**Product:** wheeled bomb disposal robot with an arm and a gripper

**Who needs it and why**
- Our clearance teams approach suspect devices on streets, in buildings and in cars. The operator must stay far away, see the work, and move the device.
- We build and maintain our own field equipment. Need: 12 robots a year.

**Moving**
- Passes an 850 mm doorway; at most 1,850 mm long over the wheels; at most 600 kg.
- At least 2.5 km/h. Turns on the spot on dry paving, climbs a 20° ramp and a 100 mm kerb.
- One puncture must not end a mission.

**Handling**
- Carries 20 kg at any reach ahead, to at least 1.9 m beyond the front wheels, also on ground that falls 10° sideways.
- Reaches through a car window and down to the floor.
- Grips anything from a wire to a 240 mm package, and turns it over.

**Power and control**
- 48 V system, charged by our 25 A chargers; 4 hours' work per charge.
- Radio control, with a plug-in cable as fallback.
- Two 12 V, 3 A outlets on the arm for our tools, dead until armed.
- After an emergency stop, wheels, arm and grip hold still while pictures and radio stay on.

**Environment and service**
- Outdoors in rain and dust, IP54.
- Batteries, wheels and control electronics change with hand tools.

**Maker**
- Our workshop cuts, bends, welds, machines and prints. Regular suppliers offer castings, forgings, mouldings, extrusions, gears, rubber, electronics and finishing.

The designer's answer:

## What the 20 kg does to the robot

The load at full stretch sets almost everything. The front tyres end 1,236 mm ahead of the shoulder axis, so 1.9 m beyond them needs an arm of at least 3,136 mm. I make it 3,390 mm to the fingertips.

With estimated masses for boom, jib, forearm, hand and load, the level arm asks of the shoulder:

33×0.5 + 20×1.3 + 23×2.0 + 24×2.8 + 20×3.33 = 222 kg·m, or about 2,200 Nm.

I plan for 450 kg, but the group estimates add up to nearer 520 kg, so I size the running gear for 520.

## Getting over kerbs and round corners

| Option | Result |
|---|---|
| Four wheels, axles 1,270 apart | The belly, 100 mm up, strands on a ridge between them |
| **Six wheels, axles 635 apart** | 1,644 long, 764 wide; chosen |

Four free-running small wheels fill the gaps between the axles. They hang 30 mm above flat ground and meet a kerb edge before the belly does. Each main wheel carries two narrow 60/100-10 tyres with separate tubes, so the second holds the wheel up after a puncture.

Six hub motors would each hold a third of a side's torque. One 1.5 kW motor per side, with one chain from the rear axle to the middle one and a second from there to the front one, can put all of it on the wheel that grips. If a whole side skids at friction 0.7, it takes 0.7 × 5,100/2 N × 0.187 m = 334 Nm. The drive gives 300 Nm rated and 420 Nm peak. At peak the chain pulls 420/0.0507 = 8.3 kN, against a breaking load of 42 kN.

## Where the turret stands

The turret axis lies 315 mm behind the middle axle and the batteries lie ahead of the turret. At full stretch the centre of mass is then about 240 mm ahead of the middle axle. With the turret over the middle axle, 187 kg of column, arm and load would move forward: 187×315/537 = 110 mm more. Facing 10° downhill adds another 100 mm or so, which would break the 400 mm limit that I set for the computer.

A crossed-roller ring carries the column. Ring and drive are built onto a 20 mm deck, which drops into the welded hull with 3 mm of play a side. Shims fill the play at the side screws.

## An arm that goes through a window

A telescopic boom cannot turn down behind a car door, and two long links leave the elbow at most two places for each hand position. Four links, 1,020, 620 and 705 mm long plus the hand, let the arm pass a sill and bend down inside. Each link nests in the one before with 1.5 mm a side. The three outer joints bend 100° down but only 10° up.

A gear inside the 62 mm radius of the column's head would see 2,200/0.062 = 35 kN at its teeth. A cylinder on a 241 mm lever needs 9.1 kN, so all four pitch joints use self-contained electro-hydraulic cylinders: 30 kN for the first two, 22 kN for the others.

| Axis | Worst need | Rated |
|---|---|---|
| Shoulder, level | 2,200 Nm | 2,700 Nm |
| Shoulder, 78° up, jib level | 1,360 Nm | 30 kN × 56 mm = 1,680 Nm |
| Knuckle | 1,150 Nm | 1,350 Nm |
| Elbow | 690 Nm | 850 Nm |
| Wrist pitch | 300 Nm | 850 Nm |
| Turret, 10° crossfall | 2,200 × sin 10° = 380 Nm | 500 Nm |
| Wrist roll, load 200 mm off axis | 39 Nm | 60 Nm |

The levers of the three outer joints never fall below 62 mm, so 22 kN still gives 1,360 Nm there.

## Holding a wire and a parcel

A self-locking screw pulls a crosshead, and links swing two fingers. At 8 kN on the screw the pads press with about 600 N when nearly shut and more when open. Holding 20 kg at friction 0.5 takes 196 N. The rubber pads meet when shut, and stand 267 mm apart at their narrower end when open. The roll axis turns endlessly on two tapered roller bearings, with a slip ring for the gripper's leads.

The grip motor and its plug take 117 of the neck's 130 mm, which leaves no room for a longer, sealed motor. So the neck itself is shut: with flange sealant at both ends and on the motor's face, and with a shaft seal in the palm round the screw.

## Twelve a year: cut, bend, weld, then machine

No piece justifies a die at this volume. Welding distorts, so the deck's ledges and the arm's pivots are cut to size afterwards.

| Pieces | Material | Process and what it asks |
|---|---|---|
| Hull plates | 5052, mostly 12 mm | Laser, TIG weld; deck ledges faced after welding |
| Deck | 6061-T6, 20 mm | Laser, mill; ring and motor-post seats in one set-up |
| Column walls | S235, 5 mm | Laser, bend, MIG weld |
| Link sides and tops | S355, 3 mm | Laser, roll, weld; pivots reamed in line |
| Axles, pivot pins | 42CrMo4 | Turned |
| Wheel hubs; rims | 7075-T6; 5052, 4 mm | Turned; spun |
| Turret gear, pinion | C45, 42CrMo4 | Hobbed |
| Chain shoes | Acetal | Milled |
| Joint board covers | PA12 | Powder printed; towers over upright plugs |
| Finger cheeks, backs | 304 | Laser, bend, weld |

Motors, cylinders, bearings, chains, tyres, batteries, cameras and lamps are bought.

## Power, stop and cables

Four 12 V, 75 Ah lead-acid batteries hold 3.6 kWh at the 20-hour rate. Drained in 4 hours they give about 80% of that, an average of 720 W. The current passes a 100 A fuse, an isolator and two contactors. The stop button opens the contactors: the motor brakes close and the cylinders' valves shut. The 12 V converter is fed ahead of the contactors, so radio and cameras stay on.

One harness runs through the turret's slip ring and from joint board to joint board inside the links, with a loop under each pivot. Both tool outlets pass an arming relay.

## Building and servicing it

1. Weld, machine and paint hull, column and links.
2. Fit lamps, switches and contactors in nose and tail, then axles, chains, drives and wheels.
3. Fit controllers, control module and batteries, then the deck with its finished turret drive.
4. Bolt on the column, and pin the links outward one by one.
5. Lay in the hand, built on a bench; thread the harness and close the covers.

A wheel comes off with five screws. The control module comes down with its floor hatch on sixteen. The belly is only 100 mm up, too low to reach under, so a jacking pad is welded under each corner of the hull, clear of the arm's path. With the isolator off, the turret facing ahead and the arm drawn in, a trolley jack at most 85 mm high with its rubber saddle, and at most 280 mm wide, lifts one end at a time under the middle of the nose or tail plate, and a stand's 18 mm pin goes into the hole in each pad there. While one end stands on its 300 mm stands, the hull tilts 8.3° about the other end's axle, and the plate there comes down to 187 − 77 × cos 8.3° − 138 × sin 8.3° = 91 mm.

Four stands, not in the model yet, go with each robot. Our workshop welds them, 300 mm high, from 60 × 60 × 4 mm steel tube on a 250 mm square foot. The tube's centre lies 50 mm from the foot's inner edge, so that two feet under pads 390 mm apart leave 390 − 2 × 50 = 290 mm for the jack. All 520 kg on one stand would press its tube with 5,100/896 = 6 N/mm², and each is proved under that load before use. Nobody reaches under the hull while only the jack holds it.

## Check against the brief

Two changes are still due before release, and the model has neither yet: a forearm 30 mm longer, and cylinders, a roll motor and a gripper slip ring that are IP54 themselves. The model also still lacks the stands, the plug-in cable and its winder.

| Target | Verdict |
|---|---|
| 850 mm doorway | Met: 764 mm |
| Length 1,850 mm | Met: 1,644 mm |
| 600 kg | To be tested: 450 planned, estimates add up to 520 |
| 2.5 km/h | Met: 257°/s × 187 mm radius = 3.0 km/h |
| Turn on dry paving | To be tested: up to 334 Nm a side with the arm ahead, above rated but below peak |
| 20° ramp | Met on torque: 5,100 N × sin 20° × 0.187 m / 2 = 163 of 300 Nm a side |
| 100 mm kerb | To be tested |
| One puncture | To be tested on the remaining tyre |
| 1.9 m beyond the wheels | Met with the arm level: 2.10 m to the load's centre; missed by 20 mm with the load at floor level: 1.88 m. Before release the forearm must grow by 30 mm: with the shoulder 1.19 m up, √(3.36² − 1.19²) − 1.236 = 1.91 m, for under 20 Nm more at the joints behind it. With the knuckle bent, the fingertips then come nearly 30 mm lower at the hull's nose and can strike its floor, so the bends that the computer must refuse there have to be worked out first |
| 20 kg, 10° crossfall | Met by joint torques, and against tipping: the centre of mass moves about 100 mm sideways, and 222/537 m × tan 10° = 73 mm more with the arm upright, of the 250 mm that the computer allows; link stresses to be tested |
| Car window to floor | To be tested on real cars |
| Wire to 240 mm, turned over | Opening and roll met: 0 to 267 mm, endless; the hold on wide packages, where the pads slant by about 20°, to be tested |
| 48 V, 25 A charging | Current met: 25 A through a 25 A socket and a 30 A fuse. The vent fan runs from the charger's pilot pins, and charging must stop when the fan does; whether our chargers can do this is still to be confirmed |
| 4 hours | To be tested |
| Radio and cable | Radio and a socket for the cable fitted; the cable and its winder are still to be chosen; range to be tested |
| Tool outlets | Met: 3 A each through the relay |
| Stop holds, pictures stay | Pictures and radio met: their converter is fed ahead of the contactors. Holding still isn't shown: the suppliers must confirm brakes for at least 163 Nm a side on the 20° ramp, 380 Nm at the turret and 39 Nm at the wrist roll |
| IP54 | To be tested on the hull and joint boards; missed in the column and links, which stay open: the sensors, cameras, lamps and sockets there are IP66 or better, but the cylinders, the roll motor and the gripper's slip ring have no such rating. Missed in the neck too, as water can still enter it through the slip ring. An IP54 make of these parts may be longer, so their room must be worked out from the suppliers' drawings |
| Hand-tool service | To be tested: the last battery lies under the deck, its clamps 92 mm behind the edge |

Trade-offs that I accept:
- With 20 kg stretched out sideways the centre of mass would pass the outer tyres, so the computer refuses that move.
- The jib limits side force at the tips to an estimated 470 N. Closer in than 1.9 m from the turret axis, the computer must cap the turret's current.
- The hand tilts only 10° above the forearm's line.

design.py (build123d, millimetres) builds the pieces and their assembly, and ends with product, the parts list, where each made piece names the folder of its shop programs. Its other words: bodies: what moves as one, the first standing still; joins: how the copies of a body hold; joints: a tree, each at 0 in the pose drawn; loops: pins that close a linkage; couples: gears, screws, belts and cables; rolls: how it runs on the floor; cables: drawn only; order: each copy with the way it comes from, and how far; show: about six seconds of the product at work; along: threaded on before the wire is fixed; yearly: how many are made in a year; spec: the ratings, loads, sizes and flows of such a product; drives: what moves each axis; tools: tool points with their payload. Part 1 of 6:

FILE: design.py
"""Six-wheel bomb disposal robot: skid-steered hull, turret, four-link arm, rolling gripper."""
import math
from collections import defaultdict, namedtuple
from contextlib import contextmanager

from build123d import *


# Hull. x is to the robot's left, y to its rear; the origin lies on the floor under the middle axle.
HULL_HALF, HULL_WALL = 232, 12
HULL_IN = HULL_HALF - HULL_WALL
NOSE_Y, BREAK_Y, CHEEK_Y, BULKHEAD_Y, TAIL_Y = -770, -90, 490, 548, 773
FLOOR_Z, FLOOR_T = 110, 8
FLOOR_TOP = FLOOR_Z + FLOOR_T
JACKING_PAD, JACKING_X, JACKING_YS, STAND_HOLE = (70, 40, 10), 195, (NOSE_Y + 25, TAIL_Y - 25), 21
DECK_Z, DECK_T, REAR_Z = 517, 20, 581
DECK_UNDER = DECK_Z - DECK_T
SLOPE, COVER_T, GASKET_T, GASKET_GAP = 12.4, 3, 3, 2
NOSE_Z = DECK_Z - (BREAK_Y - NOSE_Y) * math.tan(math.radians(SLOPE))
SLOPE_L = (BREAK_Y - NOSE_Y) / math.cos(math.radians(SLOPE))
APRON_Z, COVER_END_Y = 275, -55
REBATE, FLAT_GASKET_T = 11, 2.5
APRON_SCREWS = [(x, 312) for x in (-171, -57, 57, 171)]
COVER_SCREW_X, COVER_SCREW_ALONG, COVER_SCREW_Y = 150, 27, -70
RAIL_START, RAIL_W = 10.9, 30
RIB_X, RIB_T, RIB_H, RIB_SPAN = 210, 4, 50, (55, 670)
DECK_SCREW_YS = range(-70, 491, 70)
DECK_TOP_SCREW_X, DECK_TOP_SCREW_YS = 190, (72, 292, 364, 436)
DECK_TOP_SCREWS = [(s * DECK_TOP_SCREW_X, y) for s in (1, -1) for y in DECK_TOP_SCREW_YS]
DECK_PLAY, DECK_SHIM = 3, (30, 14)  # the welded hull holds 3 over its width and length; each shim is chosen to fill its gap
LEDGE_W, LEDGE_T, SEAM = 42, 9, 3  # the ledges are faced and tapped after welding
DECK_HALF = HULL_IN - DECK_PLAY
DECK_POCKET, DECK_POCKET_DEPTH = (-170, 170, -370, -235), 12  # ahead of the turret's loads
NOSE_SCREW, MARKER_AT, MARKER_PITCH = (NOSE_Y + HULL_WALL / 2, 352), (-143, 180), 17
TAIL_SCREWS = [(TAIL_Y - HULL_WALL / 2, z) for z in (420, 510)]
NOSE_SPARES, SIDE_SPARE = [(x, 127) for x in (-110, 0, 110)], (525, 370)  # threads for accessories, each shut by a screw
SIDE_HOLDERS, REAR_HOLDERS, HOLDER_H = [(66, 470), (295, 470), (436, 470)], [(690, 445), (690, 502)], 17
BEAM_Z, BEAM_SCREW_ZS = 385, (419, 454)
REAR_SCREWS = [(s * (HULL_HALF - HULL_WALL / 2), y) for s in (1, -1) for y in (580, 660, 740)]
REAR_END_SCREW_XS = range(-180, 181, 90)
REAR_COVER_SCREWS = REAR_SCREWS + [(x, y) for x in REAR_END_SCREW_XS for y in (BULKHEAD_Y + HULL_WALL / 2, TAIL_Y - HULL_WALL / 2)]
BAY_HALF, BAY_Z0, BAY_Z1, BAY_DEPTH, BAY_T = 130, 140, 268, 104, 4
NOSE_LAMP, NOSE_LAMP_X, NOSE_LAMP_SCREWS = 50, 104, (45, 70)
NOSE_CAMERA_X, NOSE_CAMERA_SCREWS = 30, [(-25, 30), (25, 30)]
PAN_Y, PAN_BASE_D, PAN_Z, TILT_Z, CAMERA_BALL_R, CAMERA_LENS = -62, 94, 48, 92, 29, (40, 36)
YOKE_IN, PAN_RANGE, TILT_RANGE = 23, (-90, 90), (-40, 25)
BAY_CABLES = [(-NOSE_LAMP_X, 100), (NOSE_CAMERA_X, 30), (NOSE_LAMP_X, 100)]
PANEL_HOLE, GROMMET_HOLE = 22.5, 16
PANEL_T, PANEL_POCKET, PANEL_NOTCH = 4, 52, (3.2, 13)  # IEC 60947-5-1: a panel of 1 to 6, and the notch's width and reach
ISOLATOR_HOLE, ISOLATOR_SCREWS, ISOLATOR_STUD_Y = 47, [(x, y) for x in (-24, 24) for y in (-34, 34)], 13
TAIL_POCKET, TAIL_POCKET_DEPTH, BULKHEAD_WINDOW = (-190, 190, 145, 285), 6, (-120, 120, 145, 228)
STOP_AT, ISOLATOR_AT, TETHER_AT, CHARGE_AT = (-165, 520), (165, 490), (-60, 545), (0, 480)
CHARGE_SCREWS = [(x, y) for x in (-27, 27) for y in (-37, 37)]
RADIO_AT, RADIO_SIZE, RADIO_SCREWS, RADIO_PORT = (132, 700), (146, 110, 54), [(-55, -35), (55, 35)], (-30, 10)
MAST_AT, MAST_D, MAST_H, MAST_STUD, AERIAL_AT = (35, 20), 48, 145, 18, (-35, 720)
MAST_THREAD, MAST_BORE, WHIP_THREAD, WHIP_STUD, BNC = 24, 17, 16, 14, (9.6, 16)  # the bore passes a BNC plug
MAST_ROOM, MAST_CAP_T, MAST_SCREW_DROP = (36, 115), 3, 5.5
VENT_D, VENT_FRAME, VENT_T, INLET_AT, FAN_AT = 60, 76, 10, (-65, 50), (83, 530)
VENT_SCREWS = [(x, y) for x in (-32, 32) for y in (-32, 32)]

# Inside the hull
BATTERY, BATTERY_YS, BATTERY_POST = (259, 168, 214), range(-500, 5, 168), (100, 55)
TRAY_T, TRAY_WINDOW, STRAP_W, STRAP_SCREW_X = 3, (190, 110), 40, 150
PAD, PAD_GAP = (28, STRAP_W, 6), 4.2
BATTERY_LINK_X = 70  # the middle link bows inward, clear of the straps' edges
CONTROL_Y, CONTROL_SIZE, CONTROL_T, MOUNT_H = 368, (310, 300, 60), 4, 20
HATCH, HATCH_LAP = (320, 310), 24
HATCH_SCREWS = [(i * (HATCH[0] + HATCH_LAP) / 4, j * (HATCH[1] + HATCH_LAP) / 4) for i in range(-2, 3) for j in range(-2, 3) if 2 in (abs(i), abs(j))]
MOUNTS = [(x, y) for x in (-125, 125) for y in (-135, 135)]
Unit = namedtuple("Unit", "length width height terminals")
COMPUTER = Unit(130, 100, 45, [(x, y) for y in (30, -10) for x in (-45, -15, 15, 45)])
ENCODER = Unit(100, 56, 30, [(x, 0) for x in range(-40, 41, 20)])
CONVERTER = Unit(100, 74, 35, [(-30, 0), (30, 0)])
CONTROLLER = Unit(120, 150, 42, [(-40, -55), (40, -55), (0, 55), (0, 0)])
CONTACTOR = Unit(56, 56, 46, [(-15, 0), (15, 0), (0, 18)])
FUSE = Unit(64, 34, 26, [(-20, 0), (20, 0)])
RESISTOR = Unit(50, 28, 16, [(-15, 0), (15, 0)])
INCLINOMETER = Unit(50, 40, 24, [(0, 0)])
OUTLETS = Unit(126, 32, 22, [(x, 0) for x in range(-54, 55, 18)])
RELAY = Unit(62, 32, 26, [(x, 0) for x in range(-21, 22, 14)])
COMPUTER_AT, ENCODER_AT, CONVERTER_AT = (-62, 72), (-72, -20), (75, 0)
POWER_BOARD_AT, FUSE_AT, INCLINOMETER_AT = (-40, 441), (95, 430), (-166, 436)
CONTROLLERS_AT, CONTACTORS_AT, RESISTOR_AT = [(80, 380), (-80, 380)], [(45, 390), (-45, 390)], (-45, 315)
CHARGE_FUSE_AT, CONVERTER_FUSE_AT = (-160, 390), (-160, 445)
BULKHEAD_HOLE, BULKHEAD_CABLES, AIR_WAY = 44, [(185, 330), (-185, 330), (0, 275), (185, 460), (-185, 460)], (-130, 130, 472, 496)
JOINT_PLUGS = {"in": (-44, 14), "out": (44, 14), "motor": (-12, -31), "sensor": (34, -32), "pressure": (21, -32), "extra": (-27, 31), "arm": (-41, 31)}
HARNESS_PEGS = [(s * 48, JOINT_PLUGS["in"][1] + y) for s in (1, -1) for y in (-8.4, 8.4)]  # Mini-Fit Jr. 5569
POWER_PLUGS = {"in": (66, 20), "arm": (-66, 20), "stop": (68, -20), "coils": (46, -41), "converter": (-50, -41), "computer": (24, -41), "video": (-5, -41), "lamps": (-68, -18)}
JOINT_BOARD, POWER_BOARD, BOARD_T, BOARD_EDGE, BOSS_H = (110, 76), (150, 96), 1.6, 5, 10
LID_HALF, LID_T, LID_RIM, LID_PILLAR = (80, 41), 3, 5, 25
LID_H = BOSS_H + BOARD_T + LID_PILLAR
PLUG_ROOM = {"motor": 46, "grip": 46, "extra": 34, "outlets": 34, "sensor": LID_PILLAR}  # over the board: a mated upright Mini-Fit Jr. pair is 23 high, and its wires gather above it
PLUG_HOLE, ENTRY_SQUEEZE, LID_ENTRIES = 25, 0.4, {"motor": (-12, -27), "sensor": (28, -31), "extra": JOINT_PLUGS["extra"]}
LID_ENTRIES["grip"], TWIN_LEADS = LID_ENTRIES["motor"], (3, -3.5)
OUTLETS_SHIFT = 7  # the outlet module's lead leaves the cover beside its plug, clear of the lift cylinder when the boom is up
LID_ENTRIES["outlets"] = (JOINT_PLUGS["extra"][0], JOINT_PLUGS["extra"][1] + OUTLETS_SHIFT)

# Running gear. Sizes along an axle are measured from the robot's middle plane.
AXLE_PITCH, TYRE_R, TYRE_W, CASING_W, KNOBS = 635, 187, 68, 62, 30  # 60/100-10, ISO 5751
AXLE_YS = (-AXLE_PITCH, 0, AXLE_PITCH)
TYRE_XS = (272, 348)
RIM_SEAT_R, RIM_FLANGE_R, RIM_W = 126.5, 137, 41  # rim 10 x 1.60, ISO 4249-3
RIM_T, RIM_BEND, RIM_SPLIT = 4, 12, TYRE_XS[1]
RIM_DEPTHS = [RIM_SPLIT - x + RIM_W / 2 for x in TYRE_XS]
SPOKES, WHEEL_PCD, WHEEL_SPIGOT, WINDOW = 5, 140, 60, [(33, 0, 8), (76, -25, 8), (76, 25, 8)]
VALVE_D, VALVE_L, VALVE_LEAN = 8, 38, 45
BEAD_W, BEAD_GRIP, TYRE_SQUEEZE, FLAP_T, FLAP_PLAY, HOSE_PCD, RIM_STUD_PCD = 8, 0.4, 2.6, 1.5, 0.3, 186, 204
BEAD_RING = (TYRE_XS[1] - TYRE_XS[0] - RIM_W, 10, 1.5)  # box tube: width, depth and wall
SEAT_GRIP, JOURNAL_GRIP = 0.02, 0.01  # bearing fits N7 and k6
HUB_END, HUB_FLANGE_D, HUB_FLANGE_T = 354, 170, 12
AXLE_D, AXLE_END, AXLE_TAIL, AXLE_THREAD_END = 30, HUB_END - 0.5, 162, 173
DRIVE_D, DRIVE_TAIL = 28, 86
HOUSING_D, HOUSING_FLANGE, HOUSING_PCD, HOUSING_END = 80, 120, 100, 298
AXLE_BEARING, AXLE_BEARING_XS, COLLAR_D, HUB_X = (30, 62, 20), (220, 268), 40, 300  # 4206
KEY_L, KEY_XS, DRIVE_KEY_L, DRIVE_KEY_X, KEY_TURNS = 45, (197.5, 326), 70, 124, (0, 180)  # DIN 6885 8 x 7 in pairs
CHAIN_PITCH, SPROCKET_TEETH, SPROCKET_TIP_R, SPROCKET_W, CHAIN_W = 15.875, 20, 54.3, 7.3, 22  # ISO 10190 chain 525
SPROCKET_X, CHAIN_XS, CHAIN_R0, CHAIN_R1 = 172, (200, 176), 43.2, 58.2  # the rear chain, then the front one
CHAIN_YS, SLIDER_X = (AXLE_PITCH / 2, -AXLE_PITCH / 2), sum(CHAIN_XS) / 2
SLIDER, SLIDER_SCREWS = (50, 400, 8), [(12, -100), (12, 100)]
SHOE_YS, SHOE_Z, SHOE_T = (342, -242), 294, 20
SHOE_SOLE = TYRE_R + CHAIN_R1 - SHOE_Z
SHOE_H, SHOE_RAMP, SHOE_TRAVEL, SHOE_SCREWS = 34, 12, 70, [(x, SHOE_SOLE + 23) for x in (-24, 24)]
CARRIER_T, CARRIER_STEM, CARRIER_FOOT = 10, 36, 72
CARRIER_X = SLIDER_X - CARRIER_T / 2
GUIDE_W, GUIDE_YS, GUIDE_LIP, GUIDE_PLAY = 78, (-14, 26), 3, 0.4
JACK_X, JACK_L = 30, 120
DRIVE_W, DRIVE_FOOT, DRIVE_PILOT, DRIVE_PCD = 115, 60, 70, 96
DRIVE_X = AXLE_TAIL - DRIVE_W / 2
ANCHOR_AT, ANCHOR_SCREWS = (597, 415), [(-19, 0), (19, 0)]
TORQUE_ARM_T, TORQUE_BUSH = 10, (20, 40, 25)
IDLER_YS, IDLER_Z, IDLER_R, IDLER_RIM_R = (-AXLE_PITCH / 2, AXLE_PITCH / 2), 150, 120, 95
IDLER_X, IDLER_W, IDLER_BEARING, STUB_PCD = 266, 44, (20, 47, 14), 52  # 6204

# Turret drive
TURRET_Y = 315
RING, RING_PCDS, RING_BOLTS = (160, 295, 35), (184, 270), 12  # crossed roller ring RU228
TURRET_HUB_D, TURRET_HUB_H, TURRET_SEAL_D = 210, 23, 240
RING_SINK, GEAR_STEP, PILOT_PLAY = 2, 4, 0.04
TURRET_MODULE, TURRET_TEETH, TURRET_FACE = 3, (80, 20), 30
TURRET_CENTRES = TURRET_MODULE * sum(TURRET_TEETH) / 2
POSTS, POST_H = [(s * x, y) for s in (1, -1) for x, y in ((84, -205), (132, -110))], 85
POST_SPIGOT = (14, 4)
MOTOR_PLATE_T, TURRET_MOTOR_PCD, TURRET_PILOT = 10, 100, 70
TURRET_SHAFT, TURRET_KEY, PINION_Z, PINION_HUB, PINION_FACE = 32, (10, 8, 5), 32, 27, 22  # DIN 6885 key: width, height and depth in the shaft
TURRET_BOARD_AT = (-95, -25)
TURRET_SLIP_D, TURRET_SLIP_H, TURRET_SLIP_PCD, TURRET_ROTOR_D, TURRET_ROTOR_H = 70, 90, 84, 32, 132
TURRET_SENSOR_AT, TURRET_SENSOR_SCREWS = (70, -150), [(0, 0), (0, 15)]

# Column. Sizes from the turret axis and the underside of the base.
COLUMN_Z, COLUMN_T, BASE_T = 522, 5, 15
FOOT_HALF, WAIST_HALF, COLUMN_FRONT, COLUMN_BACK = 146, 94, -145, 143
SKIRT_H, WAIST_H, COLUMN_H = 70, 393, 700
COVER_TOP, COLUMN_TOP_FRONT = (-53, 403), 5
SIDE_LEAN = math.degrees(math.atan2(FOOT_HALF - WAIST_HALF, WAIST_H - SKIRT_H))
FRONT_LEAN = math.degrees(math.atan2(COVER_TOP[0] - COLUMN_FRONT, COVER_TOP[1] - SKIRT_H))
NOTCH_W, NOTCH_START = 66, 252
PILOT_LAMP_AT, COLUMN_HOLDER_AT = (37, 309), (-8, 238)
CLEAT_T, CLEAT_W, CLEAT_SCREWS, SKIRT_SCREW_Z = 8, 22, range(46, 278, 77), 36
CLEAT_IN = COVER_T + CLEAT_W / 2 - 0.2
SHOULDER, LIFT_FOOT = (99, 668), (75, 43)
HEAD_T, HEAD_BACK, HEAD_H, HEAD_R, HEAD_BEND = 8, 195, 55, 62, 10
COLLAR_HALF, COLLAR_FRONT, COLLAR_BACK, COLLAR_Z0, COLLAR_Z1 = 112, -45, 165, 383, 436
COLUMN_RIB_W, COLUMN_RIB_T, COLUMN_RIB_Z = 20, 4, 442
BRACKET_T, BRACKET_SCREWS, WORK_LAMP_X, WORK_LAMP_SCREWS = 4, [(103, -15), (103, 115)], 158, (10, 110)
ELBOW_X, ELBOW_Z, ELBOW_D, ELBOW_WALL, ELBOW_R, ELBOW_LEGS, LOOP_Z = 55, 672, 22, 2, 55, (62, 72), 262
ELBOW_LEAN, CONDUIT_D = 14, 18
BASE_BORE, BASE_CABLES, BREATHER_AT = 60, [(6, -4), (-7, -7), (-3, 8)], (-45, -25)
BASE_BOLT_ANGLES = range(135, 406, 30)
LEAD_HOLE, LAMP_LEAD_AT, HORN_LEAD_AT = 10, (100, 350), (15, 160)
COLUMN_BOARD_AT = (14, 470)  # off the middle, so that the lift cylinder passes the motor plug's tower
HOOD_FRONT, HOOD_Z, HOOD_SCREWS, HOOD_CABLE = -190, 126, [(-36, 65), (36, 65)], 58
HOOD_POCKET_HALF = 21.5  # leaves a glue line round the camera
REEL_AT, REEL_D, REEL_X0, REEL_X1, REEL_END, REEL_T, STAR_R = (5, 172), 172, 150, 215, 224, 4, 104
DRAG_GAP, DRAG_T, SPINDLE_D, SPINDLE_FLATS = 2.6, 3, 19.8, 17
KNOB_X = REEL_END + DRAG_GAP + DRAG_T
HORN_AT, HORN_X = (50, 160), 205

# Arm. In each link x runs from its pivot to the next, y is toward its top face, z along the pins.
Link = namedtuple("Link", "length half depth pin boss belly screws boards")
BOOM = Link(1020, 82, 140, 40, 56, (270, 848), range(335, 821, 97), (760,))
JIB = Link(620, 77.5, 135, 30, 50, (172, 448), (200, 300, 400), (428,))
FOREARM = Link(705, 73, 130, 30, 50, (172, 533), (190, 290, 390, 490), (455,))
WRIST = Link(497, 68.5, 120, 30, 50, (160, 497), (180, 290, 400), (213, 365))
POSE = {"shoulder": 44, "knuckle": -33, "elbow": -39.5, "wrist": -55.5}
SHOULDER_RANGE, BEND_RANGE, TURRET_RANGE = (-32, 78), (-100, 10), (-200, 200)
LINK_T, LINK_TOP, HEEL, TOP_GAP, NOSE_WRAP = 3, 32, 45, 18, 100
LINK_UNDER = LINK_TOP - LINK_T
BELLY_FLANGE, BELLY_SCREW, BELLY_NOTCH = 26, 16, (105, 100)
DOUBLER_T, CAP_D, CAP_H, SMALL_CAP_D, SMALL_CAP_H = 6, 62, 12, 38, 6
BUSH_WALL, BUSH_L, BUSH_FLANGE, BUSH_GRIP, SIDE_GAP, END_FLOAT = 3, 30, 1, 0.08, 1.5, 0.3
KEEPER_D, KEEPER_L, KEEPER_XS, NIPPLE_Z = 4, 10, (10, -25.5), 28  # ISO 8752 pins lock each cap to its pin and its fork
RIVET_BUSH = {4: (6.7, 9.5, 3.8), 5: (7.9, 11.1, 4.4)}  # hole, body and height
LEVER_EYE, LUG_T, LUG_GAP, LUG_R, EYE_PIN, EYE_W, ROD_D = (80, -80), 6, 26, 22, 20, 25, 25
EYE_BUSH, EYE_HEAD_D, EYE_FLAT, EYE_KEEPER_R, LEVER_KEEPER = 23, 40, 14, 16, 135
LIFT_PIN, JIB_TRUNNION, FOREARM_TRUNNION = (251, -17), (226, -66), (254, -76)
KNUCKLE_FOOT, CROSS_TUBE_AT, CROSS_TUBE_D, CROSS_TUBE_WALL = (400, -70), (325, -38), 60, 5
RELIEF_START, RELIEF_HALF, RELIEF_R = 30, 30.5, 8  # in the boom's lugs, from the lift pin along the lift cylinder and across it
ROOT_DOUBLER_XS, ROOT_DOUBLER_HEEL = (14, 120), 85  # along the top plate, and down the heel's edge
HARNESS_Y, HARNESS_Z, LOOP_X, PLUG_RUN = LINK_UNDER - BOSS_H - BOARD_T - 6, 42, 90, 100
WRIST_BOARD_Z, OUTLETS_AT, RELAY_AT, COLUMN_OUTLETS_AT = 16, (260, 48), (588, -16), (-70, 246)
SLEEVE_D, TRUNNION_IN, TRUNNION_SOCKET = 32, 66, 15
SENSOR_SCREWS, SENSOR_Z = (-88, -68), -50
PROBE_Y, PROBE_Z, PROBE_CLAMPS, PROBE_TUBE, PROBE_ROD = 16, 104, (170, 560), (130, 700), (520, 890)
ARM_CAMERA_AT, POINTER_AT, SOCKETS_AT = (580, 44), (420, -62), (502, -70)
GUARD_X, GUARD_YS, GUARD_H, GUARD_T, GUARD_SCREWS = 154, (-98, 10), 57, 2, (-80, 0)
GUARD_LIP = 16
TRANSMITTER, TRANSMITTER_AT = Unit(170, 96, 44, []), (335, -44)

# Wrist roll and gripper. z runs along the roll axis from the wrist pivot, x across the jaws.
ROLL_Y, WRIST_PLATE_T, ROLL_PLATE_Z = -35, 12, 434
END_PLATE_Z = WRIST.length - WRIST_PLATE_T
WRIST_PLATE_SCREW_X = 32
WRIST_PLAY, WRIST_SHIM = 1, (6, 12)  # shim rings fill the play at the side screws
WRIST_PLATE_HALF = WRIST.half - LINK_T - WRIST_PLAY
ROLL_COLLAR_D, ROLL_COLLAR_END, ROLL_SPIGOT, ROLL_COLLAR_PCD, COLLAR_GROOVE_Z = 92, 548, 68, 79, 515
ROLL_BEARING, ROLL_BEARING_ZS = (35, 62, 18), (493, 521)  # 32007 X, back to back
ROLL_MODULE, ROLL_TEETH, ROLL_FACE, ROLL_GEAR_Z = 1.5, (60, 20), 15, 462
ROLL_MOTOR_AT, ROLL_MOTOR_PCD, SLIP_RING_PCD, ROLL_SENSOR_AT = (30, -52), 40, 35, (-24, -24)
PINION_BEARING, PINION_FLOAT, ROLL_MOTOR_SHAFT = (20, 32, 7), 0.3, (12, 4, 32)  # 61804; the shaft's diameter, shoulder and length
ROLL_PILOT, ROLL_POSTS, ROLL_POST_SPIGOT, ROLL_LEAD_AT = 26, [(48, 50), (-48, 50), (-6, -68)], (10, 6), (-36, -62)
ROLL_POST_H = END_PLATE_Z - ROLL_PLATE_Z - WRIST_PLATE_T
COUPLING_D, COUPLING_L = 24, 10
ROLL_FLANGE_Z, NECK_Z, NECK_D, NECK_BORE, NECK_PCD = 550, 565, 90, 60, 75
PALM_Z, PALM_T, PALM_D, GRIP_MOTOR_PCD = 698, 18, 148, 45
FINGER_PIVOT, FINGER_W, CHEEK_T, FINGER_T, FINGER_PIN = (58, 738), 56, 6, 3, 10
FINGER_BACK = [(27, -8), (27, 72), (-3, 255), (3, 285), (-8, 310)]
JAW_X, FINGER_LINK_PIN, FINGER_RANGE = -26, (4, 107), (-5.8, 22)
TIP_SCREWS = [(-20, 281), (-20, 297)]
TIP_YS, FINGER_PAD_T = (274, 304), 3  # shut, the rubber pads are pressed together by more than the pins' play
GRIP_LINK_L, CROSSHEAD_PIN_X, CROSSHEAD, GRIP_LEAD = 95, 20, (72.9, 30, 20), 2
SLIDE_BAR, SLIDE_BAR_SCREWS = (26, 82, 9.5), [(-7, 8), (7, 8)]
CROSSHEAD_Z = FINGER_PIVOT[1] + FINGER_LINK_PIN[1] - math.sqrt(GRIP_LINK_L ** 2 - (FINGER_PIVOT[0] + FINGER_LINK_PIN[0] - CROSSHEAD_PIN_X) ** 2)
GRIP_CAMERA_Y, GRIP_BRACKET_SCREWS, GRIP_CAMERA_SCREWS = -98, [(-14, -60), (14, -60)], [(-15, -15), (15, 15)]

PITCH = {3: 0.5, 4: 0.7, 5: 0.8, 6: 1, 8: 1.25, 10: 1.5, 12: 1.75, 16: 2}
CLEAR = {3: 3.4, 4: 4.5, 5: 5.5, 6: 6.6, 8: 9, 10: 11, 12: 13.5}
X, Y, Z = Vector(1, 0, 0), Vector(0, 1, 0), Vector(0, 0, 1)
CUT, KEEP = Mode.SUBTRACT, Mode.INTERSECT


# ---------------------------------------------------------------- features
def polar(r, angle, centre=(0, 0)):
    return centre[0] + r * math.cos(math.radians(angle)), centre[1] + r * math.sin(math.radians(angle))


def circle_of(count, pcd, start=0, centre=(0, 0)):
    return [polar(pcd / 2, start + k * 360 / count, centre) for k in range(count)]


def shifted(spots, by):
    return [(x + by[0], y + by[1]) for x, y in spots]


def on(spots, z):
    return [(x, y, z) for x, y in spots]


def frame(origin, z_dir=Z, x_dir=None):
    return Plane(origin=origin, x_dir=x_dir, z_dir=z_dir).location


def outline(corners):
    """A face through corners (x, y); a third number rounds the corner, or chamfers it if negative."""
    runs = []
    for k, corner in enumerate(corners):
        here, size = Vector(*corner[:2]), corner[2] if len(corner) > 2 else 0
        back, ahead = ((Vector(*corners[j % len(corners)][:2]) - here).normalized() for j in (k - 1, k + 1))
        half = math.radians(back.get_angle(ahead)) / 2
        reach = size / math.tan(half) if size > 0 else -size
        crown = [here + (back + ahead).normalized() * (size / math.sin(half) - size)] if size > 0 else []
        runs.append([here + back * reach, *crown, here + ahead * reach] if size else [here])
    edges = []
    for run, following in zip(runs, runs[1:] + runs[:1]):
        if len(run) > 1:
            edges.append(Edge.make_three_point_arc(*run) if len(run) == 3 else Edge.make_line(*run))
        if (following[0] - run[-1]).length > 1e-6:
            edges.append(Edge.make_line(run[-1], following[0]))
    return Face(Wire(edges))


def rounded(corners, radius):
    """A way through corners in space, as straights (start, None, end) and bends (start, crown, end)."""
    stretches, start = [], corners[0]
    for k, (before, here, after) in enumerate(zip(corners, corners[1:], corners[2:])):
        back, ahead = (before - here).normalized(), (after - here).normalized()
        half = math.radians(min(back.get_angle(ahead), 179)) / 2
        reach = min(radius / math.tan(half), (here - start).length - 0.5, (after - here).length * (0.9 if k == len(corners) - 3 else 0.6))
        crown = here + (back + ahead) / (2 * math.cos(half)) * (reach * math.tan(half) * (1 / math.sin(half) - 1))
        stretches += [(start, None, here + back * reach), (here + back * reach, crown, here + ahead * reach)]
        start = here + ahead * reach
    return stretches + [(start, None, corners[-1])]


def other_face(line, thick):
    """The line that lies one thickness to the left."""
    points = [Vector(*p[:2]) for p in line]
    lefts = [Z.cross((b - a).normalized()) for a, b in zip(points, points[1:])]
    moved = [p + (m + n) * (thick / (1 + m.dot(n))) for p, m, n in zip(points, lefts[:1] + lefts, lefts + lefts[-1:])]
    return [(p.X, p.Y) for p in moved]


def bent(line, thick, radius):
    """The section of a bent sheet that lies to the left of the line, with that inside radius."""
    points, far = [Vector(*p) for p in line], other_face(line, thick)
    left = [(b - a).cross(c - b).Z > 0 for a, b, c in zip(points, points[1:], points[2:])]
    near_side = [line[0], *[(*p, radius + thick * turn) for p, turn in zip(line[1:], left)], line[-1]]
    far_side = [far[0], *[(*p, radius + thick * (not turn)) for p, turn in zip(far[1:], left)], far[-1]]
    return near_side + far_side[::-1]


def lobe(before, centre, r, after):
    """Two corners that lead an outline anticlockwise round an eye, on tangents from its neighbours."""
    first, last = (math.degrees(math.atan2(p[1] - centre[1], p[0] - centre[0]) + s * math.acos(r / math.dist(p[:2], centre))) for p, s in ((before, 1), (after, -1)))
    quarter = (last - first) % 360 / 4
    return [(*polar(r / math.cos(math.radians(quarter)), first + k * quarter, centre), r) for k in (1, 3)]


def plate(corners, thick, plane=Plane.XY, mode=Mode.ADD):
    extrude(plane * outline(corners), thick, dir=plane.z_dir, mode=mode)


def oblong(x0, x1, y0, y1, r=0):
    return [(x0, y0, r), (x1, y0, r), (x1, y1, r), (x0, y1, r)]


def centred(length, width, r=0):
    return oblong(-length / 2, length / 2, -width / 2, width / 2, r)


def turned(profile, mode=Mode.ADD):
    """Revolves corners (radius, z) about z."""
    revolve(Plane.XZ * outline(profile), Axis.Z, mode=mode)


def ring(bore, outside, length, edge=0, z=0):
    turned(oblong(bore / 2, outside / 2, z, z + length, -edge))


def pegs(d, spots, length, along=Z, mode=Mode.ADD):
    if spots:
        add([Solid.make_cylinder(d / 2, length, Plane(origin=Vector(*spot), z_dir=along)) for spot in spots], mode=mode)


def holes(d, spots, depth, along=Z):
    pegs(d, spots, depth, along, CUT)


def blind_threads(d, spots, depth, along=Z):
    """Tapped holes, with the core drilled three pitches deeper."""
    holes(d, spots, depth, along)
    holes(d - PITCH[d], spots, depth + 3 * PITCH[d], along)


def countersunk(d, spots, depth, along=Z):
    """Clearance holes for ISO 10642 heads."""
    holes(CLEAR[d], spots, depth, along)
    add([Solid.make_cone(1.12 * d, d / 2, 0.62 * d, Plane(origin=Vector(*spot), z_dir=along)) for spot in spots], mode=CUT)


def key_seat(d, width, depth, length, z, mode=CUT, height=10, turns=(0,)):
    """A DIN 6885 keyway, or the key in it, at each of the angles from a shaft's +x side."""
    for turn in turns:
        plate(oblong(-width / 2, width / 2, z - length / 2, z + length / 2, width / 2), height, Plane.YZ.rotated((0, 0, turn)).offset(d / 2 - depth), mode)


def hub_bore(d, z0, z1, lead=0.5):
    turned([(0, z0), (d / 2 + lead, z0), (d / 2, z0 + lead), (d / 2, z1 - lead), (d / 2 + lead, z1), (0, z1)], CUT)


def hub_keyway(width, reach, z0, z1, turns=(0,)):
    for turn in turns:
        plate(oblong(0, reach, -width / 2, width / 2), z1 - z0, Plane.XY.rotated((0, 0, turn)).offset(z0), CUT)


def hexagon(across, z, height, mode=Mode.ADD):
    plate(circle_of(6, across / math.cos(math.radians(30))), height, Plane.XY.offset(z), mode)


def gear_teeth(module, teeth, face):
    """Involute teeth of 20 degrees, thinned by 0.05 module; one is centred on +x."""
    pitch_r = module * teeth / 2
    base, root, tip = pitch_r * math.cos(math.radians(20)), pitch_r - 1.25 * module, pitch_r + module
    involute = lambda r: math.tan(math.acos(min(base / r, 1))) - math.acos(min(base / r, 1))
    half = lambda r: math.degrees((math.pi / 2 - 0.05) / teeth + involute(pitch_r) - involute(r))
    foot, edges = max(base, root), []
    for middle in (k * 360 / teeth for k in range(teeth)):
        for side in (-1, 1):
            flank = [polar(r, middle + side * half(r)) for r in (foot, (foot + tip) / 2, tip)]
            edges.append(Edge.make_three_point_arc(*flank))
            if foot > root:
                edges.append(Edge.make_line(polar(root, middle + side * half(root)), flank[0]))
        edges.append(Edge.make_three_point_arc(*[polar(tip, middle + s * half(tip)) for s in (-1, 0, 1)]))
        edges.append(Edge.make_three_point_arc(*[polar(root, middle + a) for a in (half(root), 180 / teeth, 360 / teeth - half(root))]))
    extrude(Face(Wire(edges)), face, dir=Z)


def unit_screws(unit, centre=(0, 0)):
    return shifted([(s * (unit.length / 2 + 7), 0) for s in (-1, 1)], centre)


def board_screws(size):
    return [corner[:2] for corner in centred(size[0] - 2 * BOARD_EDGE, size[1] - 2 * BOARD_EDGE)]


# ---------------------------------------------------------------- hull
SLOPE_PLANE = Plane(origin=(0, NOSE_Y, NOSE_Z), x_dir=X, z_dir=(0, *polar(1, 90 + SLOPE)))
TURRET_BOARD_PLACE = Pos(*TURRET_BOARD_AT) * Rot(180, 0, 0) * Rot(0, 0, 90)
SLIDER_PLACES = [Pos(s * SLIDER_X, y) * Rot(0, 0, 180 * (s * y > 0)) for s in (1, -1) for y in CHAIN_YS]


def make_hull_side():
    drop = GASKET_GAP / math.cos(math.radians(SLOPE))
    with BuildPart() as part:
        plate([(NOSE_Y, FLOOR_Z, 5), (TAIL_Y, FLOOR_Z, 5), (TAIL_Y, REAR_Z), (BULKHEAD_Y, REAR_Z), (CHEEK_Y, DECK_Z, 20),
               (BREAK_Y + GASKET_GAP / math.sin(math.radians(SLOPE)), DECK_Z), (NOSE_Y, NOSE_Z - drop, 5)], HULL_WALL)
        for y in AXLE_YS:
            holes(HOUSING_D + 0.5, [(y, TYRE_R)], HULL_WALL)
            holes(8, circle_of(4, HOUSING_PCD, 45, (y, TYRE_R)), HULL_WALL)
        for y in IDLER_YS:
            holes(20.2, [(y, IDLER_Z)], HULL_WALL)
            holes(8, circle_of(4, STUB_PCD, 45, (y, IDLER_Z)), HULL_WALL)
        holes(CLEAR[6], [(y, DECK_Z - DECK_T / 2) for y in DECK_SCREW_YS] + [(BREAK_Y + HULL_WALL / 2, z) for z in BEAM_SCREW_ZS], HULL_WALL)
        holes(CLEAR[10], [(y, SHOE_Z) for y in SHOE_YS], HULL_WALL)
        holes(CLEAR[8], shifted(ANCHOR_SCREWS, ANCHOR_AT), HULL_WALL)
        holes(CLEAR[5], [NOSE_SCREW, *TAIL_SCREWS, *SIDE_HOLDERS, *REAR_HOLDERS], HULL_WALL)
        holes(5, [SIDE_SPARE], HULL_WALL)
        blind_threads(5, [(y, REAR_Z, HULL_WALL / 2) for x, y in REAR_SCREWS if x > 0], 12, -Y)
    return part.part


def make_hull_floor():
    with BuildPart() as part:
        plate(oblong(-HULL_IN, HULL_IN, NOSE_Y + HULL_WALL, TAIL_Y - HULL_WALL), FLOOR_T)
        holes(6, [(s * STRAP_SCREW_X, y) for s in (1, -1) for y in BATTERY_YS], FLOOR_T)
        plate(centred(*HATCH, 6), FLOOR_T, Plane(origin=(0, CONTROL_Y, 0)), CUT)
        holes(5, shifted(HATCH_SCREWS, (0, CONTROL_Y)), FLOOR_T)
        holes(5, [(place * Pos(*spot)).position for place in SLIDER_PLACES for spot in SLIDER_SCREWS], FLOOR_T)
    return part.part


def make_jacking_pad():
    """Lies under an end plate and a wall, whose seams are ground flush there. A stand's pin enters its hole."""
    with BuildPart() as part:
        plate(centred(*JACKING_PAD[:2], 3), JACKING_PAD[2])
        holes(STAND_HOLE, [(0, 0)], JACKING_PAD[2])
    return part.part


def make_hatch():
    with BuildPart() as part:
        plate(centred(*[side + 2 * HATCH_LAP for side in HATCH], 12), FLOOR_T)
        countersunk(5, HATCH_SCREWS, FLOOR_T)
        holes(6, MOUNTS, FLOOR_T)
    return part.part


def make_hatch_gasket():
    with BuildPart() as part:
        plate(centred(*[side + 2 * HATCH_LAP - 1 for side in HATCH], 12), FLAT_GASKET_T)
        plate(centred(*HATCH, 6), FLAT_GASKET_T, mode=CUT)
        holes(CLEAR[5], HATCH_SCREWS, FLAT_GASKET_T)
    return part.part


def make_nose_plate():
    with BuildPart() as part:
        plate(oblong(-HULL_IN, HULL_IN, FLOOR_Z, NOSE_Z - 4), HULL_WALL)
        plate(oblong(-BAY_HALF, BAY_HALF, BAY_Z0, BAY_Z1, 3), HULL_WALL, mode=CUT)
        holes(5, APRON_SCREWS + NOSE_SPARES, HULL_WALL)
        holes(5.2, [MARKER_AT], HULL_WALL)
        for s in (1, -1):
            blind_threads(5, [(s * HULL_IN, NOSE_SCREW[1], HULL_WALL / 2)], 16, X * -s)
    return part.part


def make_tail_plate():
    notch, reach = PANEL_NOTCH
    with BuildPart() as part:
        plate(oblong(-HULL_IN, HULL_IN, FLOOR_Z, REAR_Z), HULL_WALL)
        plate(oblong(*TAIL_POCKET, 20), TAIL_POCKET_DEPTH, Plane.XY.offset(HULL_WALL - TAIL_POCKET_DEPTH), CUT)
        holes(PANEL_POCKET, on([STOP_AT, TETHER_AT], PANEL_T), HULL_WALL)
        holes(PANEL_HOLE, [STOP_AT, TETHER_AT], PANEL_T)
        plate(oblong(-notch / 2, notch / 2, 0, reach, 1.2), PANEL_T, Plane(origin=STOP_AT), CUT)
        holes(ISOLATOR_HOLE, [ISOLATOR_AT], HULL_WALL)
        holes(40, [CHARGE_AT], HULL_WALL)
        holes(VENT_D, [FAN_AT], HULL_WALL)
        holes(4, shifted(CHARGE_SCREWS, CHARGE_AT) + shifted(VENT_SCREWS, FAN_AT) + shifted(ISOLATOR_SCREWS, ISOLATOR_AT), HULL_WALL)
        blind_threads(5, [(x, REAR_Z, HULL_WALL / 2) for x in REAR_END_SCREW_XS], 13, -Y)
        for s in (1, -1):
            blind_threads(5, [(s * HULL_IN, z, HULL_WALL / 2) for _, z in TAIL_SCREWS], 16, X * -s)
        for unit, places in ((FUSE, (CHARGE_FUSE_AT, CONVERTER_FUSE_AT)), (CONTACTOR, CONTACTORS_AT), (RESISTOR, [RESISTOR_AT])):
            holes(4, [spot for at in places for spot in unit_screws(unit, at)], HULL_WALL)
    return part.part


def make_bulkhead():
    chain_way = [(155, FLOOR_TOP), (155, 262, 15), (HULL_IN, 262), (HULL_IN, REAR_Z)]
    with BuildPart() as part:
        plate(chain_way + [(-x, *rest) for x, *rest in chain_way[::-1]], HULL_WALL)
        holes(BULKHEAD_HOLE, BULKHEAD_CABLES, HULL_WALL)
        plate(oblong(*AIR_WAY, 8), HULL_WALL, mode=CUT)  # lets the gas under the deck through to the fan
        plate(oblong(*BULKHEAD_WINDOW, 30), HULL_WALL, mode=CUT)
        blind_threads(5, [(x, REAR_Z, HULL_WALL / 2) for x in REAR_END_SCREW_XS], 13, -Y)
        holes(4, [p for at in CONTROLLERS_AT for p in unit_screws(CONTROLLER, at)], HULL_WALL)
    return part.part


def make_cross_beam():
    """Its front face, under the front cover, carries the fuses and the inclinometer."""
    with BuildPart() as part:
        plate(oblong(-DECK_HALF, DECK_HALF, BEAM_Z, DECK_UNDER, -1), HULL_WALL)
        holes(3, shifted(board_screws(POWER_BOARD), POWER_BOARD_AT), HULL_WALL)
        holes(4, unit_screws(FUSE, FUSE_AT) + unit_screws(INCLINOMETER, INCLINOMETER_AT), HULL_WALL)
        for s in (1, -1):
            blind_threads(6, [(s * DECK_HALF, z, HULL_WALL / 2) for z in BEAM_SCREW_ZS], 20, X * -s)
    return part.part


def make_deck_ledge():
    with BuildPart() as part:
        plate(oblong(HULL_IN - LEDGE_W, HULL_IN, DECK_TOP_SCREW_YS[0] - 14, DECK_TOP_SCREW_YS[-1] + 14), LEDGE_T)
        holes(6, [(DECK_TOP_SCREW_X, y) for y in DECK_TOP_SCREW_YS], LEDGE_T)
    return part.part


def make_deck_shim():
    """It hangs on a side screw, between the wall and the deck or the cross beam."""
    with BuildPart() as part:
        plate(centred(*DECK_SHIM, 2), DECK_PLAY)
        plate(oblong(-CLEAR[6] / 2, CLEAR[6] / 2, -DECK_SHIM[1], CLEAR[6] / 2, CLEAR[6] / 2), DECK_PLAY, mode=CUT)
    return part.part


def make_deck_seal():
    """Fills the seam between the deck and the three walls, whatever its width, and ends on the cross gasket."""
    front = BREAK_Y + REBATE
    outer, inner = ([(inset - HULL_IN, front), (inset - HULL_IN, BULKHEAD_Y - inset), (HULL_IN - inset, BULKHEAD_Y - inset), (HULL_IN - inset, front)] for inset in (0, DECK_PLAY + SEAM))
    with BuildPart() as part:
        plate(inner + outer[::-1], SEAM)
    return part.part


def make_cover_rib():
    """Keeps a long edge of the front cover straight on its gasket."""
    start, end = RIB_SPAN
    with BuildPart() as part:
        plate([(start, 0), (start, -12), (start + 110, -RIB_H, 60), (end - 110, -RIB_H, 60), (end, -12), (end, 0)], RIB_T)
    return part.part


def make_cover_rail():
    with BuildPart() as part:
        plate(oblong(-HULL_IN, HULL_IN, RAIL_START, RAIL_START + RAIL_W), HULL_WALL)
        plate(oblong(-HULL_IN, HULL_IN, RAIL_START + RAIL_W - REBATE, RAIL_START + RAIL_W), GASKET_GAP, Plane.XY.offset(HULL_WALL - GASKET_GAP), CUT)
        holes(5, [(s * COVER_SCREW_X, COVER_SCREW_ALONG) for s in (1, -1)], HULL_WALL)
    return part.part


def bay_section():
    return [(0, BAY_Z1 - BAY_Z0), (BAY_DEPTH, BAY_Z1 - BAY_Z0), (BAY_DEPTH, 0), (0, 0)]


def make_nose_bay():
    with BuildPart() as part:
        plate(bent(bay_section(), BAY_T, 5), 2 * BAY_HALF, Plane.YZ.offset(-BAY_HALF))
        holes(CLEAR[5], [(s * NOSE_LAMP_X, y, BAY_Z1 - BAY_Z0) for s in (1, -1) for y in NOSE_LAMP_SCREWS], BAY_T)
        holes(CLEAR[5], [(NOSE_CAMERA_X + x, BAY_DEPTH, z) for x, z in NOSE_CAMERA_SCREWS], BAY_T, Y)
        holes(GROMMET_HOLE, [(x, BAY_DEPTH, z) for x, z in BAY_CABLES], BAY_T, Y)
        holes(VENT_D, [(INLET_AT[0], BAY_DEPTH, INLET_AT[1])], BAY_T, Y)
        holes(4, [(x, BAY_DEPTH, z) for x, z in shifted(VENT_SCREWS, INLET_AT)], BAY_T, Y)
    return part.part


def make_bay_end():
    with BuildPart() as part:
        plate([(0, -8), (BAY_DEPTH + 8, -8, 12), (BAY_DEPTH + 8, BAY_Z1 - BAY_Z0 + 8, 12), (0, BAY_Z1 - BAY_Z0 + 8)], BAY_T)
    return part.part


def make_deck():
    """Its origin lies on the turret axis, in the underside. The seats of ring, seal and motor posts are cut in one set-up."""
    front, back = BREAK_Y - TURRET_Y, BULKHEAD_Y - TURRET_Y
    with BuildPart() as part:
        plate([(-DECK_HALF, 0, -1), (DECK_HALF, 0, -1), (DECK_HALF, DECK_T - SEAM), (-DECK_HALF, DECK_T - SEAM)], back - DECK_PLAY - front - 2, Plane.XZ.offset(DECK_PLAY - back))
        plate(oblong(SEAM - DECK_HALF, DECK_HALF - SEAM, front + 2, back - DECK_PLAY - SEAM), DECK_T)
        holes(TURRET_SEAL_D, [(0, 0)], DECK_T)
        seat = (RING[1] + PILOT_PLAY) / 2
        turned([(0, 0), (seat + 0.5, 0), (seat, 0.5), (seat, RING_SINK), (0, RING_SINK)], CUT)
        plate(oblong(-HULL_IN, HULL_IN, front, front + REBATE), GASKET_GAP, Plane.XY.offset(DECK_T - GASKET_GAP), CUT)
        plate(oblong(*DECK_POCKET, 20), DECK_POCKET_DEPTH, mode=CUT)
        holes(10, circle_of(RING_BOLTS, RING_PCDS[1], 15), DECK_T)
        holes(POST_SPIGOT[0], POSTS, POST_SPIGOT[1] + 1)
        countersunk(8, on(POSTS, DECK_T), DECK_T, -Z)
        countersunk(6, on(shifted(DECK_TOP_SCREWS, (0, -TURRET_Y)), DECK_T), DECK_T, -Z)
        blind_threads(5, [(s * COVER_SCREW_X, COVER_SCREW_Y - TURRET_Y, DECK_T) for s in (1, -1)], 12, -Z)
        for s in (1, -1):
            blind_threads(6, [(s * DECK_HALF, y - TURRET_Y, DECK_T / 2) for y in DECK_SCREW_YS], 20, X * -s)
    return part.part


def make_front_cover():
    with BuildPart() as part:
        plate(bent([(NOSE_Y, APRON_Z), (NOSE_Y, NOSE_Z), (BREAK_Y, DECK_Z), (COVER_END_Y, DECK_Z)], COVER_T, 4), 2 * HULL_HALF, Plane.YZ.offset(-HULL_HALF))
        holes(6, [(x, NOSE_Y, z) for x, z in APRON_SCREWS], COVER_T, -Y)
        holes(6, [SLOPE_PLANE.from_local_coords((s * COVER_SCREW_X, COVER_SCREW_ALONG, 0)) for s in (1, -1)], COVER_T, SLOPE_PLANE.z_dir)
        holes(6, [(s * COVER_SCREW_X, COVER_SCREW_Y, DECK_Z) for s in (1, -1)], COVER_T)
    return part.part


def make_cover_gasket():
    with BuildPart() as part:
        plate(oblong(0.2 - HULL_WALL / 2, HULL_WALL / 2 - 0.2, 4, SLOPE_L + 1), GASKET_T)
    return part.part


def make_foam_strip(length, width, thick):
    with BuildPart() as part:
        plate(centred(length, width), thick)
    return part.part


def make_rear_cover():
    with BuildPart() as part:
        plate(oblong(-HULL_HALF, HULL_HALF, BULKHEAD_Y, TAIL_Y, 2), COVER_T)
        holes(CLEAR[5], REAR_COVER_SCREWS + shifted(RADIO_SCREWS, RADIO_AT), COVER_T)
        holes(PANEL_HOLE, [AERIAL_AT] + shifted([RADIO_PORT], RADIO_AT), COVER_T)
    return part.part


def make_rear_gasket():
    with BuildPart() as part:
        plate(oblong(0.3 - HULL_HALF, HULL_HALF - 0.3, BULKHEAD_Y + 0.3, TAIL_Y - 0.3, 2), FLAT_GASKET_T)
        plate(oblong(-HULL_IN, HULL_IN, BULKHEAD_Y + HULL_WALL, TAIL_Y - HULL_WALL, 2), FLAT_GASKET_T, mode=CUT)
        holes(CLEAR[5], REAR_COVER_SCREWS, FLAT_GASKET_T)
    return part.part


def make_battery_tray():
    front, back = BATTERY_YS[0] - BATTERY[1] / 2 - TRAY_T - PAD_GAP, BATTERY_YS[-1] + BATTERY[1] / 2 + TRAY_T + PAD_GAP
    with BuildPart() as part:
        plate(bent([(front, 35), (front, 0), (back, 0), (back, 35)], TRAY_T, 4), BATTERY[0] - 9, Plane.YZ.offset(-(BATTERY[0] - 9) / 2))
        for y in BATTERY_YS:
            plate(centred(*TRAY_WINDOW, 15), TRAY_T, Plane(origin=(0, y, 0)), CUT)
    return part.part

def make_battery_strap():
    """One of a pair of clamps that hook over a battery's shoulders; the slot lets it be pushed up to the case."""
    side, top = BATTERY[0] / 2 + 0.1, TRAY_T + BATTERY[2] + PAD_GAP
    with BuildPart() as part:
        plate(bent([(side - 35, top), (side, top), (side, 0), (STRAP_SCREW_X + 12, 0)], TRAY_T, 4), STRAP_W, Plane.XZ.offset(-STRAP_W / 2))
        plate(centred(11, CLEAR[6], CLEAR[6] / 2), TRAY_T, Plane(origin=(STRAP_SCREW_X, 0, 0)), CUT)
    return part.part


def make_control_tray():
    width, length, height = CONTROL_SIZE
    with BuildPart() as part:
        plate(bent([(-width / 2, height), (-width / 2, 0), (width / 2, 0), (width / 2, height)], CONTROL_T, 5), length, Plane.XZ.offset(-length / 2))
        holes(CLEAR[6], MOUNTS, CONTROL_T)
        holes(4, unit_screws(COMPUTER, COMPUTER_AT) + unit_screws(ENCODER, ENCODER_AT) + unit_screws(CONVERTER, CONVERTER_AT), CONTROL_T)
    return part.part


def make_marking_plate(length, width, corner):
    with BuildPart() as part:
        plate(centred(length, width, corner), 1)
    return part.part


def make_board(size, plug_pegs=()):
    with BuildPart() as part:
        plate(centred(*size), BOARD_T)
        holes(3.2, board_screws(size), BOARD_T)
        holes(3, plug_pegs, BOARD_T)
    return part.part


MAST_TOP = MAST_H - MAST_CAP_T
MAST_SCREW_WAYS = [Vector(*spot) for spot in circle_of(3, 2)]


def make_mast():
    """It is screwed on over the whip's lead, whose spare turns lie in its upper bore."""
    stud, room, floor = MAST_THREAD / 2, MAST_ROOM[0] / 2, MAST_TOP - MAST_ROOM[1]
    with BuildPart() as part:
        turned([(MAST_BORE / 2, -MAST_STUD), (stud, -MAST_STUD, -1), (stud, -3), (stud - 1.2, -3), (stud - 1.2, 0), (MAST_D / 2, 0, -1), (MAST_D / 2, MAST_TOP, -0.5),  # stud M24 x 1.5
                (room, MAST_TOP), (room, floor), (MAST_BORE / 2, floor - (room - MAST_BORE / 2) / math.tan(math.radians(59)))])
        for out in MAST_SCREW_WAYS:
            holes(5, [(0, 0, MAST_TOP - MAST_SCREW_DROP)], MAST_D, out)
    return part.part


def make_mast_cap():
    """The whip is screwed into it and plugged in the open; it then goes into the mast without turning."""
    spigot, end = MAST_ROOM[0] / 2 - 0.1, MAST_CAP_T - WHIP_STUD
    with BuildPart() as part:
        turned([(0, end), (spigot, end, -1), (spigot, 0), (MAST_D / 2, 0), (MAST_D / 2, MAST_CAP_T, -0.5), (0, MAST_CAP_T)])
        holes(WHIP_THREAD, [(0, 0, end)], WHIP_STUD)  # M16 x 1
    return part.part


# ---------------------------------------------------------------- running gear
def make_axle_housing():
    seat, barrel, (inner, outer), width = (AXLE_BEARING[1] - SEAT_GRIP) / 2, HOUSING_D / 2, AXLE_BEARING_XS, AXLE_BEARING[2]
    with BuildPart() as part:
        turned([(seat, inner, -0.5), (barrel, inner, -1), (barrel, HULL_HALF), (HOUSING_FLANGE / 2, HULL_HALF, -0.5), (HOUSING_FLANGE / 2, HULL_HALF + 10, -0.5),
                (barrel, HULL_HALF + 10, 2), (barrel, HOUSING_END, -1), (seat, HOUSING_END, -0.5), (seat, outer), (seat - 3, outer), (seat - 3, inner + width), (seat, inner + width)])
        holes(CLEAR[8], on(circle_of(4, HOUSING_PCD, 45), HULL_HALF), 10)
    return part.part


def make_axle(driven):
    r, collar = (AXLE_D + JOURNAL_GRIP) / 2, AXLE_BEARING_XS[1] + AXLE_BEARING[2]
    tail = [(0, DRIVE_TAIL), (DRIVE_D / 2 - 0.02, DRIVE_TAIL, -1), (DRIVE_D / 2 - 0.02, AXLE_TAIL), (r, AXLE_TAIL + 1)] if driven else [(0, AXLE_TAIL), (r, AXLE_TAIL, -1)]
    with BuildPart() as part:
        turned([*tail, (r, AXLE_THREAD_END - 1), (r - 1.2, AXLE_THREAD_END - 1), (r - 1.2, AXLE_THREAD_END + 1.5), (r, AXLE_THREAD_END + 1.5),  # M30 x 1.5 for a KM6 nut
                (r, collar), (COLLAR_D / 2, collar, -1), (COLLAR_D / 2, HUB_X, -0.5), (r, HUB_X), (r, AXLE_END, -1), (0, AXLE_END)])
        for x in KEY_XS:
            key_seat(AXLE_D, 8, 4, KEY_L, x, turns=KEY_TURNS)
        if driven:
            key_seat(DRIVE_D, 8, 4, DRIVE_KEY_L, DRIVE_KEY_X, turns=KEY_TURNS)
        blind_threads(12, [(0, 0, AXLE_END)], 25, -Z)
    return part.part


def make_race_spacer(bearing, pitch):
    """Lies between two inner rings, so that the nut's force passes the balls by."""
    with BuildPart() as part:
        ring(bearing[0] + 0.2, bearing[0] + 8, pitch - bearing[2], 0.5)
    return part.part


WHEEL_BOLTS, RIM_STUDS = (circle_of(SPOKES, pcd, 180 / SPOKES) for pcd in (WHEEL_PCD, RIM_STUD_PCD))
FLAP_R = RIM_SEAT_R + FLAP_PLAY + FLAP_T
VALVE_WAY = X.rotate(Axis.Y, -VALVE_LEAN)


def wheel_windows(z, depth):
    for k in range(SPOKES):
        plate(WINDOW, depth, Plane.XY.rotated((0, 0, k * 360 / SPOKES)).offset(z), CUT)


def make_wheel_hub():
    """Its flange backs the discs to beyond their windows, and so carries the spokes' bending."""
    r, face, rim = WHEEL_SPIGOT / 2 - 0.1, RIM_SPLIT - RIM_T, HUB_FLANGE_D / 2
    back = face - HUB_FLANGE_T
    with BuildPart() as part:
        turned([(AXLE_D / 2 + 0.02, HUB_X, -1), (r, HUB_X, -1), (r, back, 5), (rim, back, -1), (rim, face, -1), (r, face), (r, HUB_END, -1), (AXLE_D / 2 + 0.02, HUB_END, -0.5)])
        hub_keyway(8, 18.3, HUB_X, HUB_END, KEY_TURNS)
        wheel_windows(back, HUB_FLANGE_T)
        holes(10, on(WHEEL_BOLTS, back), HUB_FLANGE_T)
    return part.part


def make_hub_cap():
    with BuildPart() as part:
        turned([(CLEAR[12] / 2, 0), (23, 0, -0.5), (23, 8, -2), (CLEAR[12] / 2, 8)])
    return part.part


def make_rim(inner):
    """Its origin lies in the disc's hollow face."""
    flange, wall = RIM_DEPTHS[not inner], RIM_SEAT_R - RIM_T
    with BuildPart() as part:
        turned([(WHEEL_SPIGOT / 2, -RIM_T), (RIM_SEAT_R, -RIM_T, RIM_BEND), (RIM_SEAT_R, flange - RIM_T, RIM_T), (RIM_FLANGE_R, flange - RIM_T),
                (RIM_FLANGE_R, flange), (wall, flange, 2 * RIM_T), (wall, 0, RIM_BEND - RIM_T), (WHEEL_SPIGOT / 2, 0)])
        wheel_windows(-RIM_T, RIM_T)
        holes(CLEAR[10], WHEEL_BOLTS, RIM_T, -Z)
        holes(CLEAR[6] if inner else 6, RIM_STUDS, RIM_T, -Z)
        holes(VALVE_D, [(HOSE_PCD / 2, 0)], RIM_T, -Z)
        if inner:
            holes(CLEAR[VALVE_D], [(RIM_SEAT_R + 1, 0, RIM_SPLIT - RIM_T - TYRE_XS[0])], 2 * RIM_T, -X)
        else:
            holes(CLEAR[VALVE_D], [(-FLAP_R, 0, -RIM_T)], VALVE_L, VALVE_WAY)
    return part.part


def make_rim_flap():
    """Fills the groove between the rim's halves, and gives the outer tyre's tube a closed bed from bead to bead."""
    centre, reach, half = RIM_SEAT_R - RIM_BEND, RIM_BEND + FLAP_PLAY, RIM_W / 2 - BEAD_W - FLAP_PLAY
    with BuildPart() as part:
        with BuildSketch(Plane.XZ):
            add(outline([(centre + 5, -half), (FLAP_R, -half, 1), (FLAP_R, half, 1), (centre + 5, half)]))
            with Locations((centre, RIM_BEND), (centre, -RIM_BEND)):
                Circle(reach, mode=CUT)
        revolve(axis=Axis.Z)
        holes(VALVE_D, [X * -FLAP_R - VALVE_WAY * VALVE_D], VALVE_L, VALVE_WAY)
    return part.part


BEAD_RING_R = RIM_SEAT_R + 0.5 + BEAD_RING[1] / 2


def make_bead_ring():
    """A rolled hoop that is the second flange of both tyres."""
    width, depth, wall = BEAD_RING
    with BuildPart() as part:
        with BuildSketch(Plane.XZ):
            with Locations((BEAD_RING_R, 0)):
                Rectangle(depth, width)
                Rectangle(depth - 2 * wall, width - 2 * wall, mode=CUT)
        revolve(axis=Axis.Z)
    return part.part


SHOE_REBATE = (SHOE_T + CARRIER_T - CHAIN_XS[0] + CHAIN_XS[1]) / 2


def make_chain_shoe():
    """The carrier stands on the ledge of its rebate."""
    ramp, top = SHOE_SOLE + SHOE_RAMP, SHOE_SOLE + SHOE_H
    with BuildPart() as part:
        plate([(-60, ramp, 4), (-25, SHOE_SOLE, 60), (25, SHOE_SOLE, 60), (60, ramp, 4), (40, top, 8), (-40, top, 8)], SHOE_T)
        plate(oblong(-60, 60, ramp, top), SHOE_REBATE, Plane.XY.offset(SHOE_T - SHOE_REBATE), CUT)
        holes(CLEAR[8], SHOE_SCREWS, SHOE_T)
    return part.part
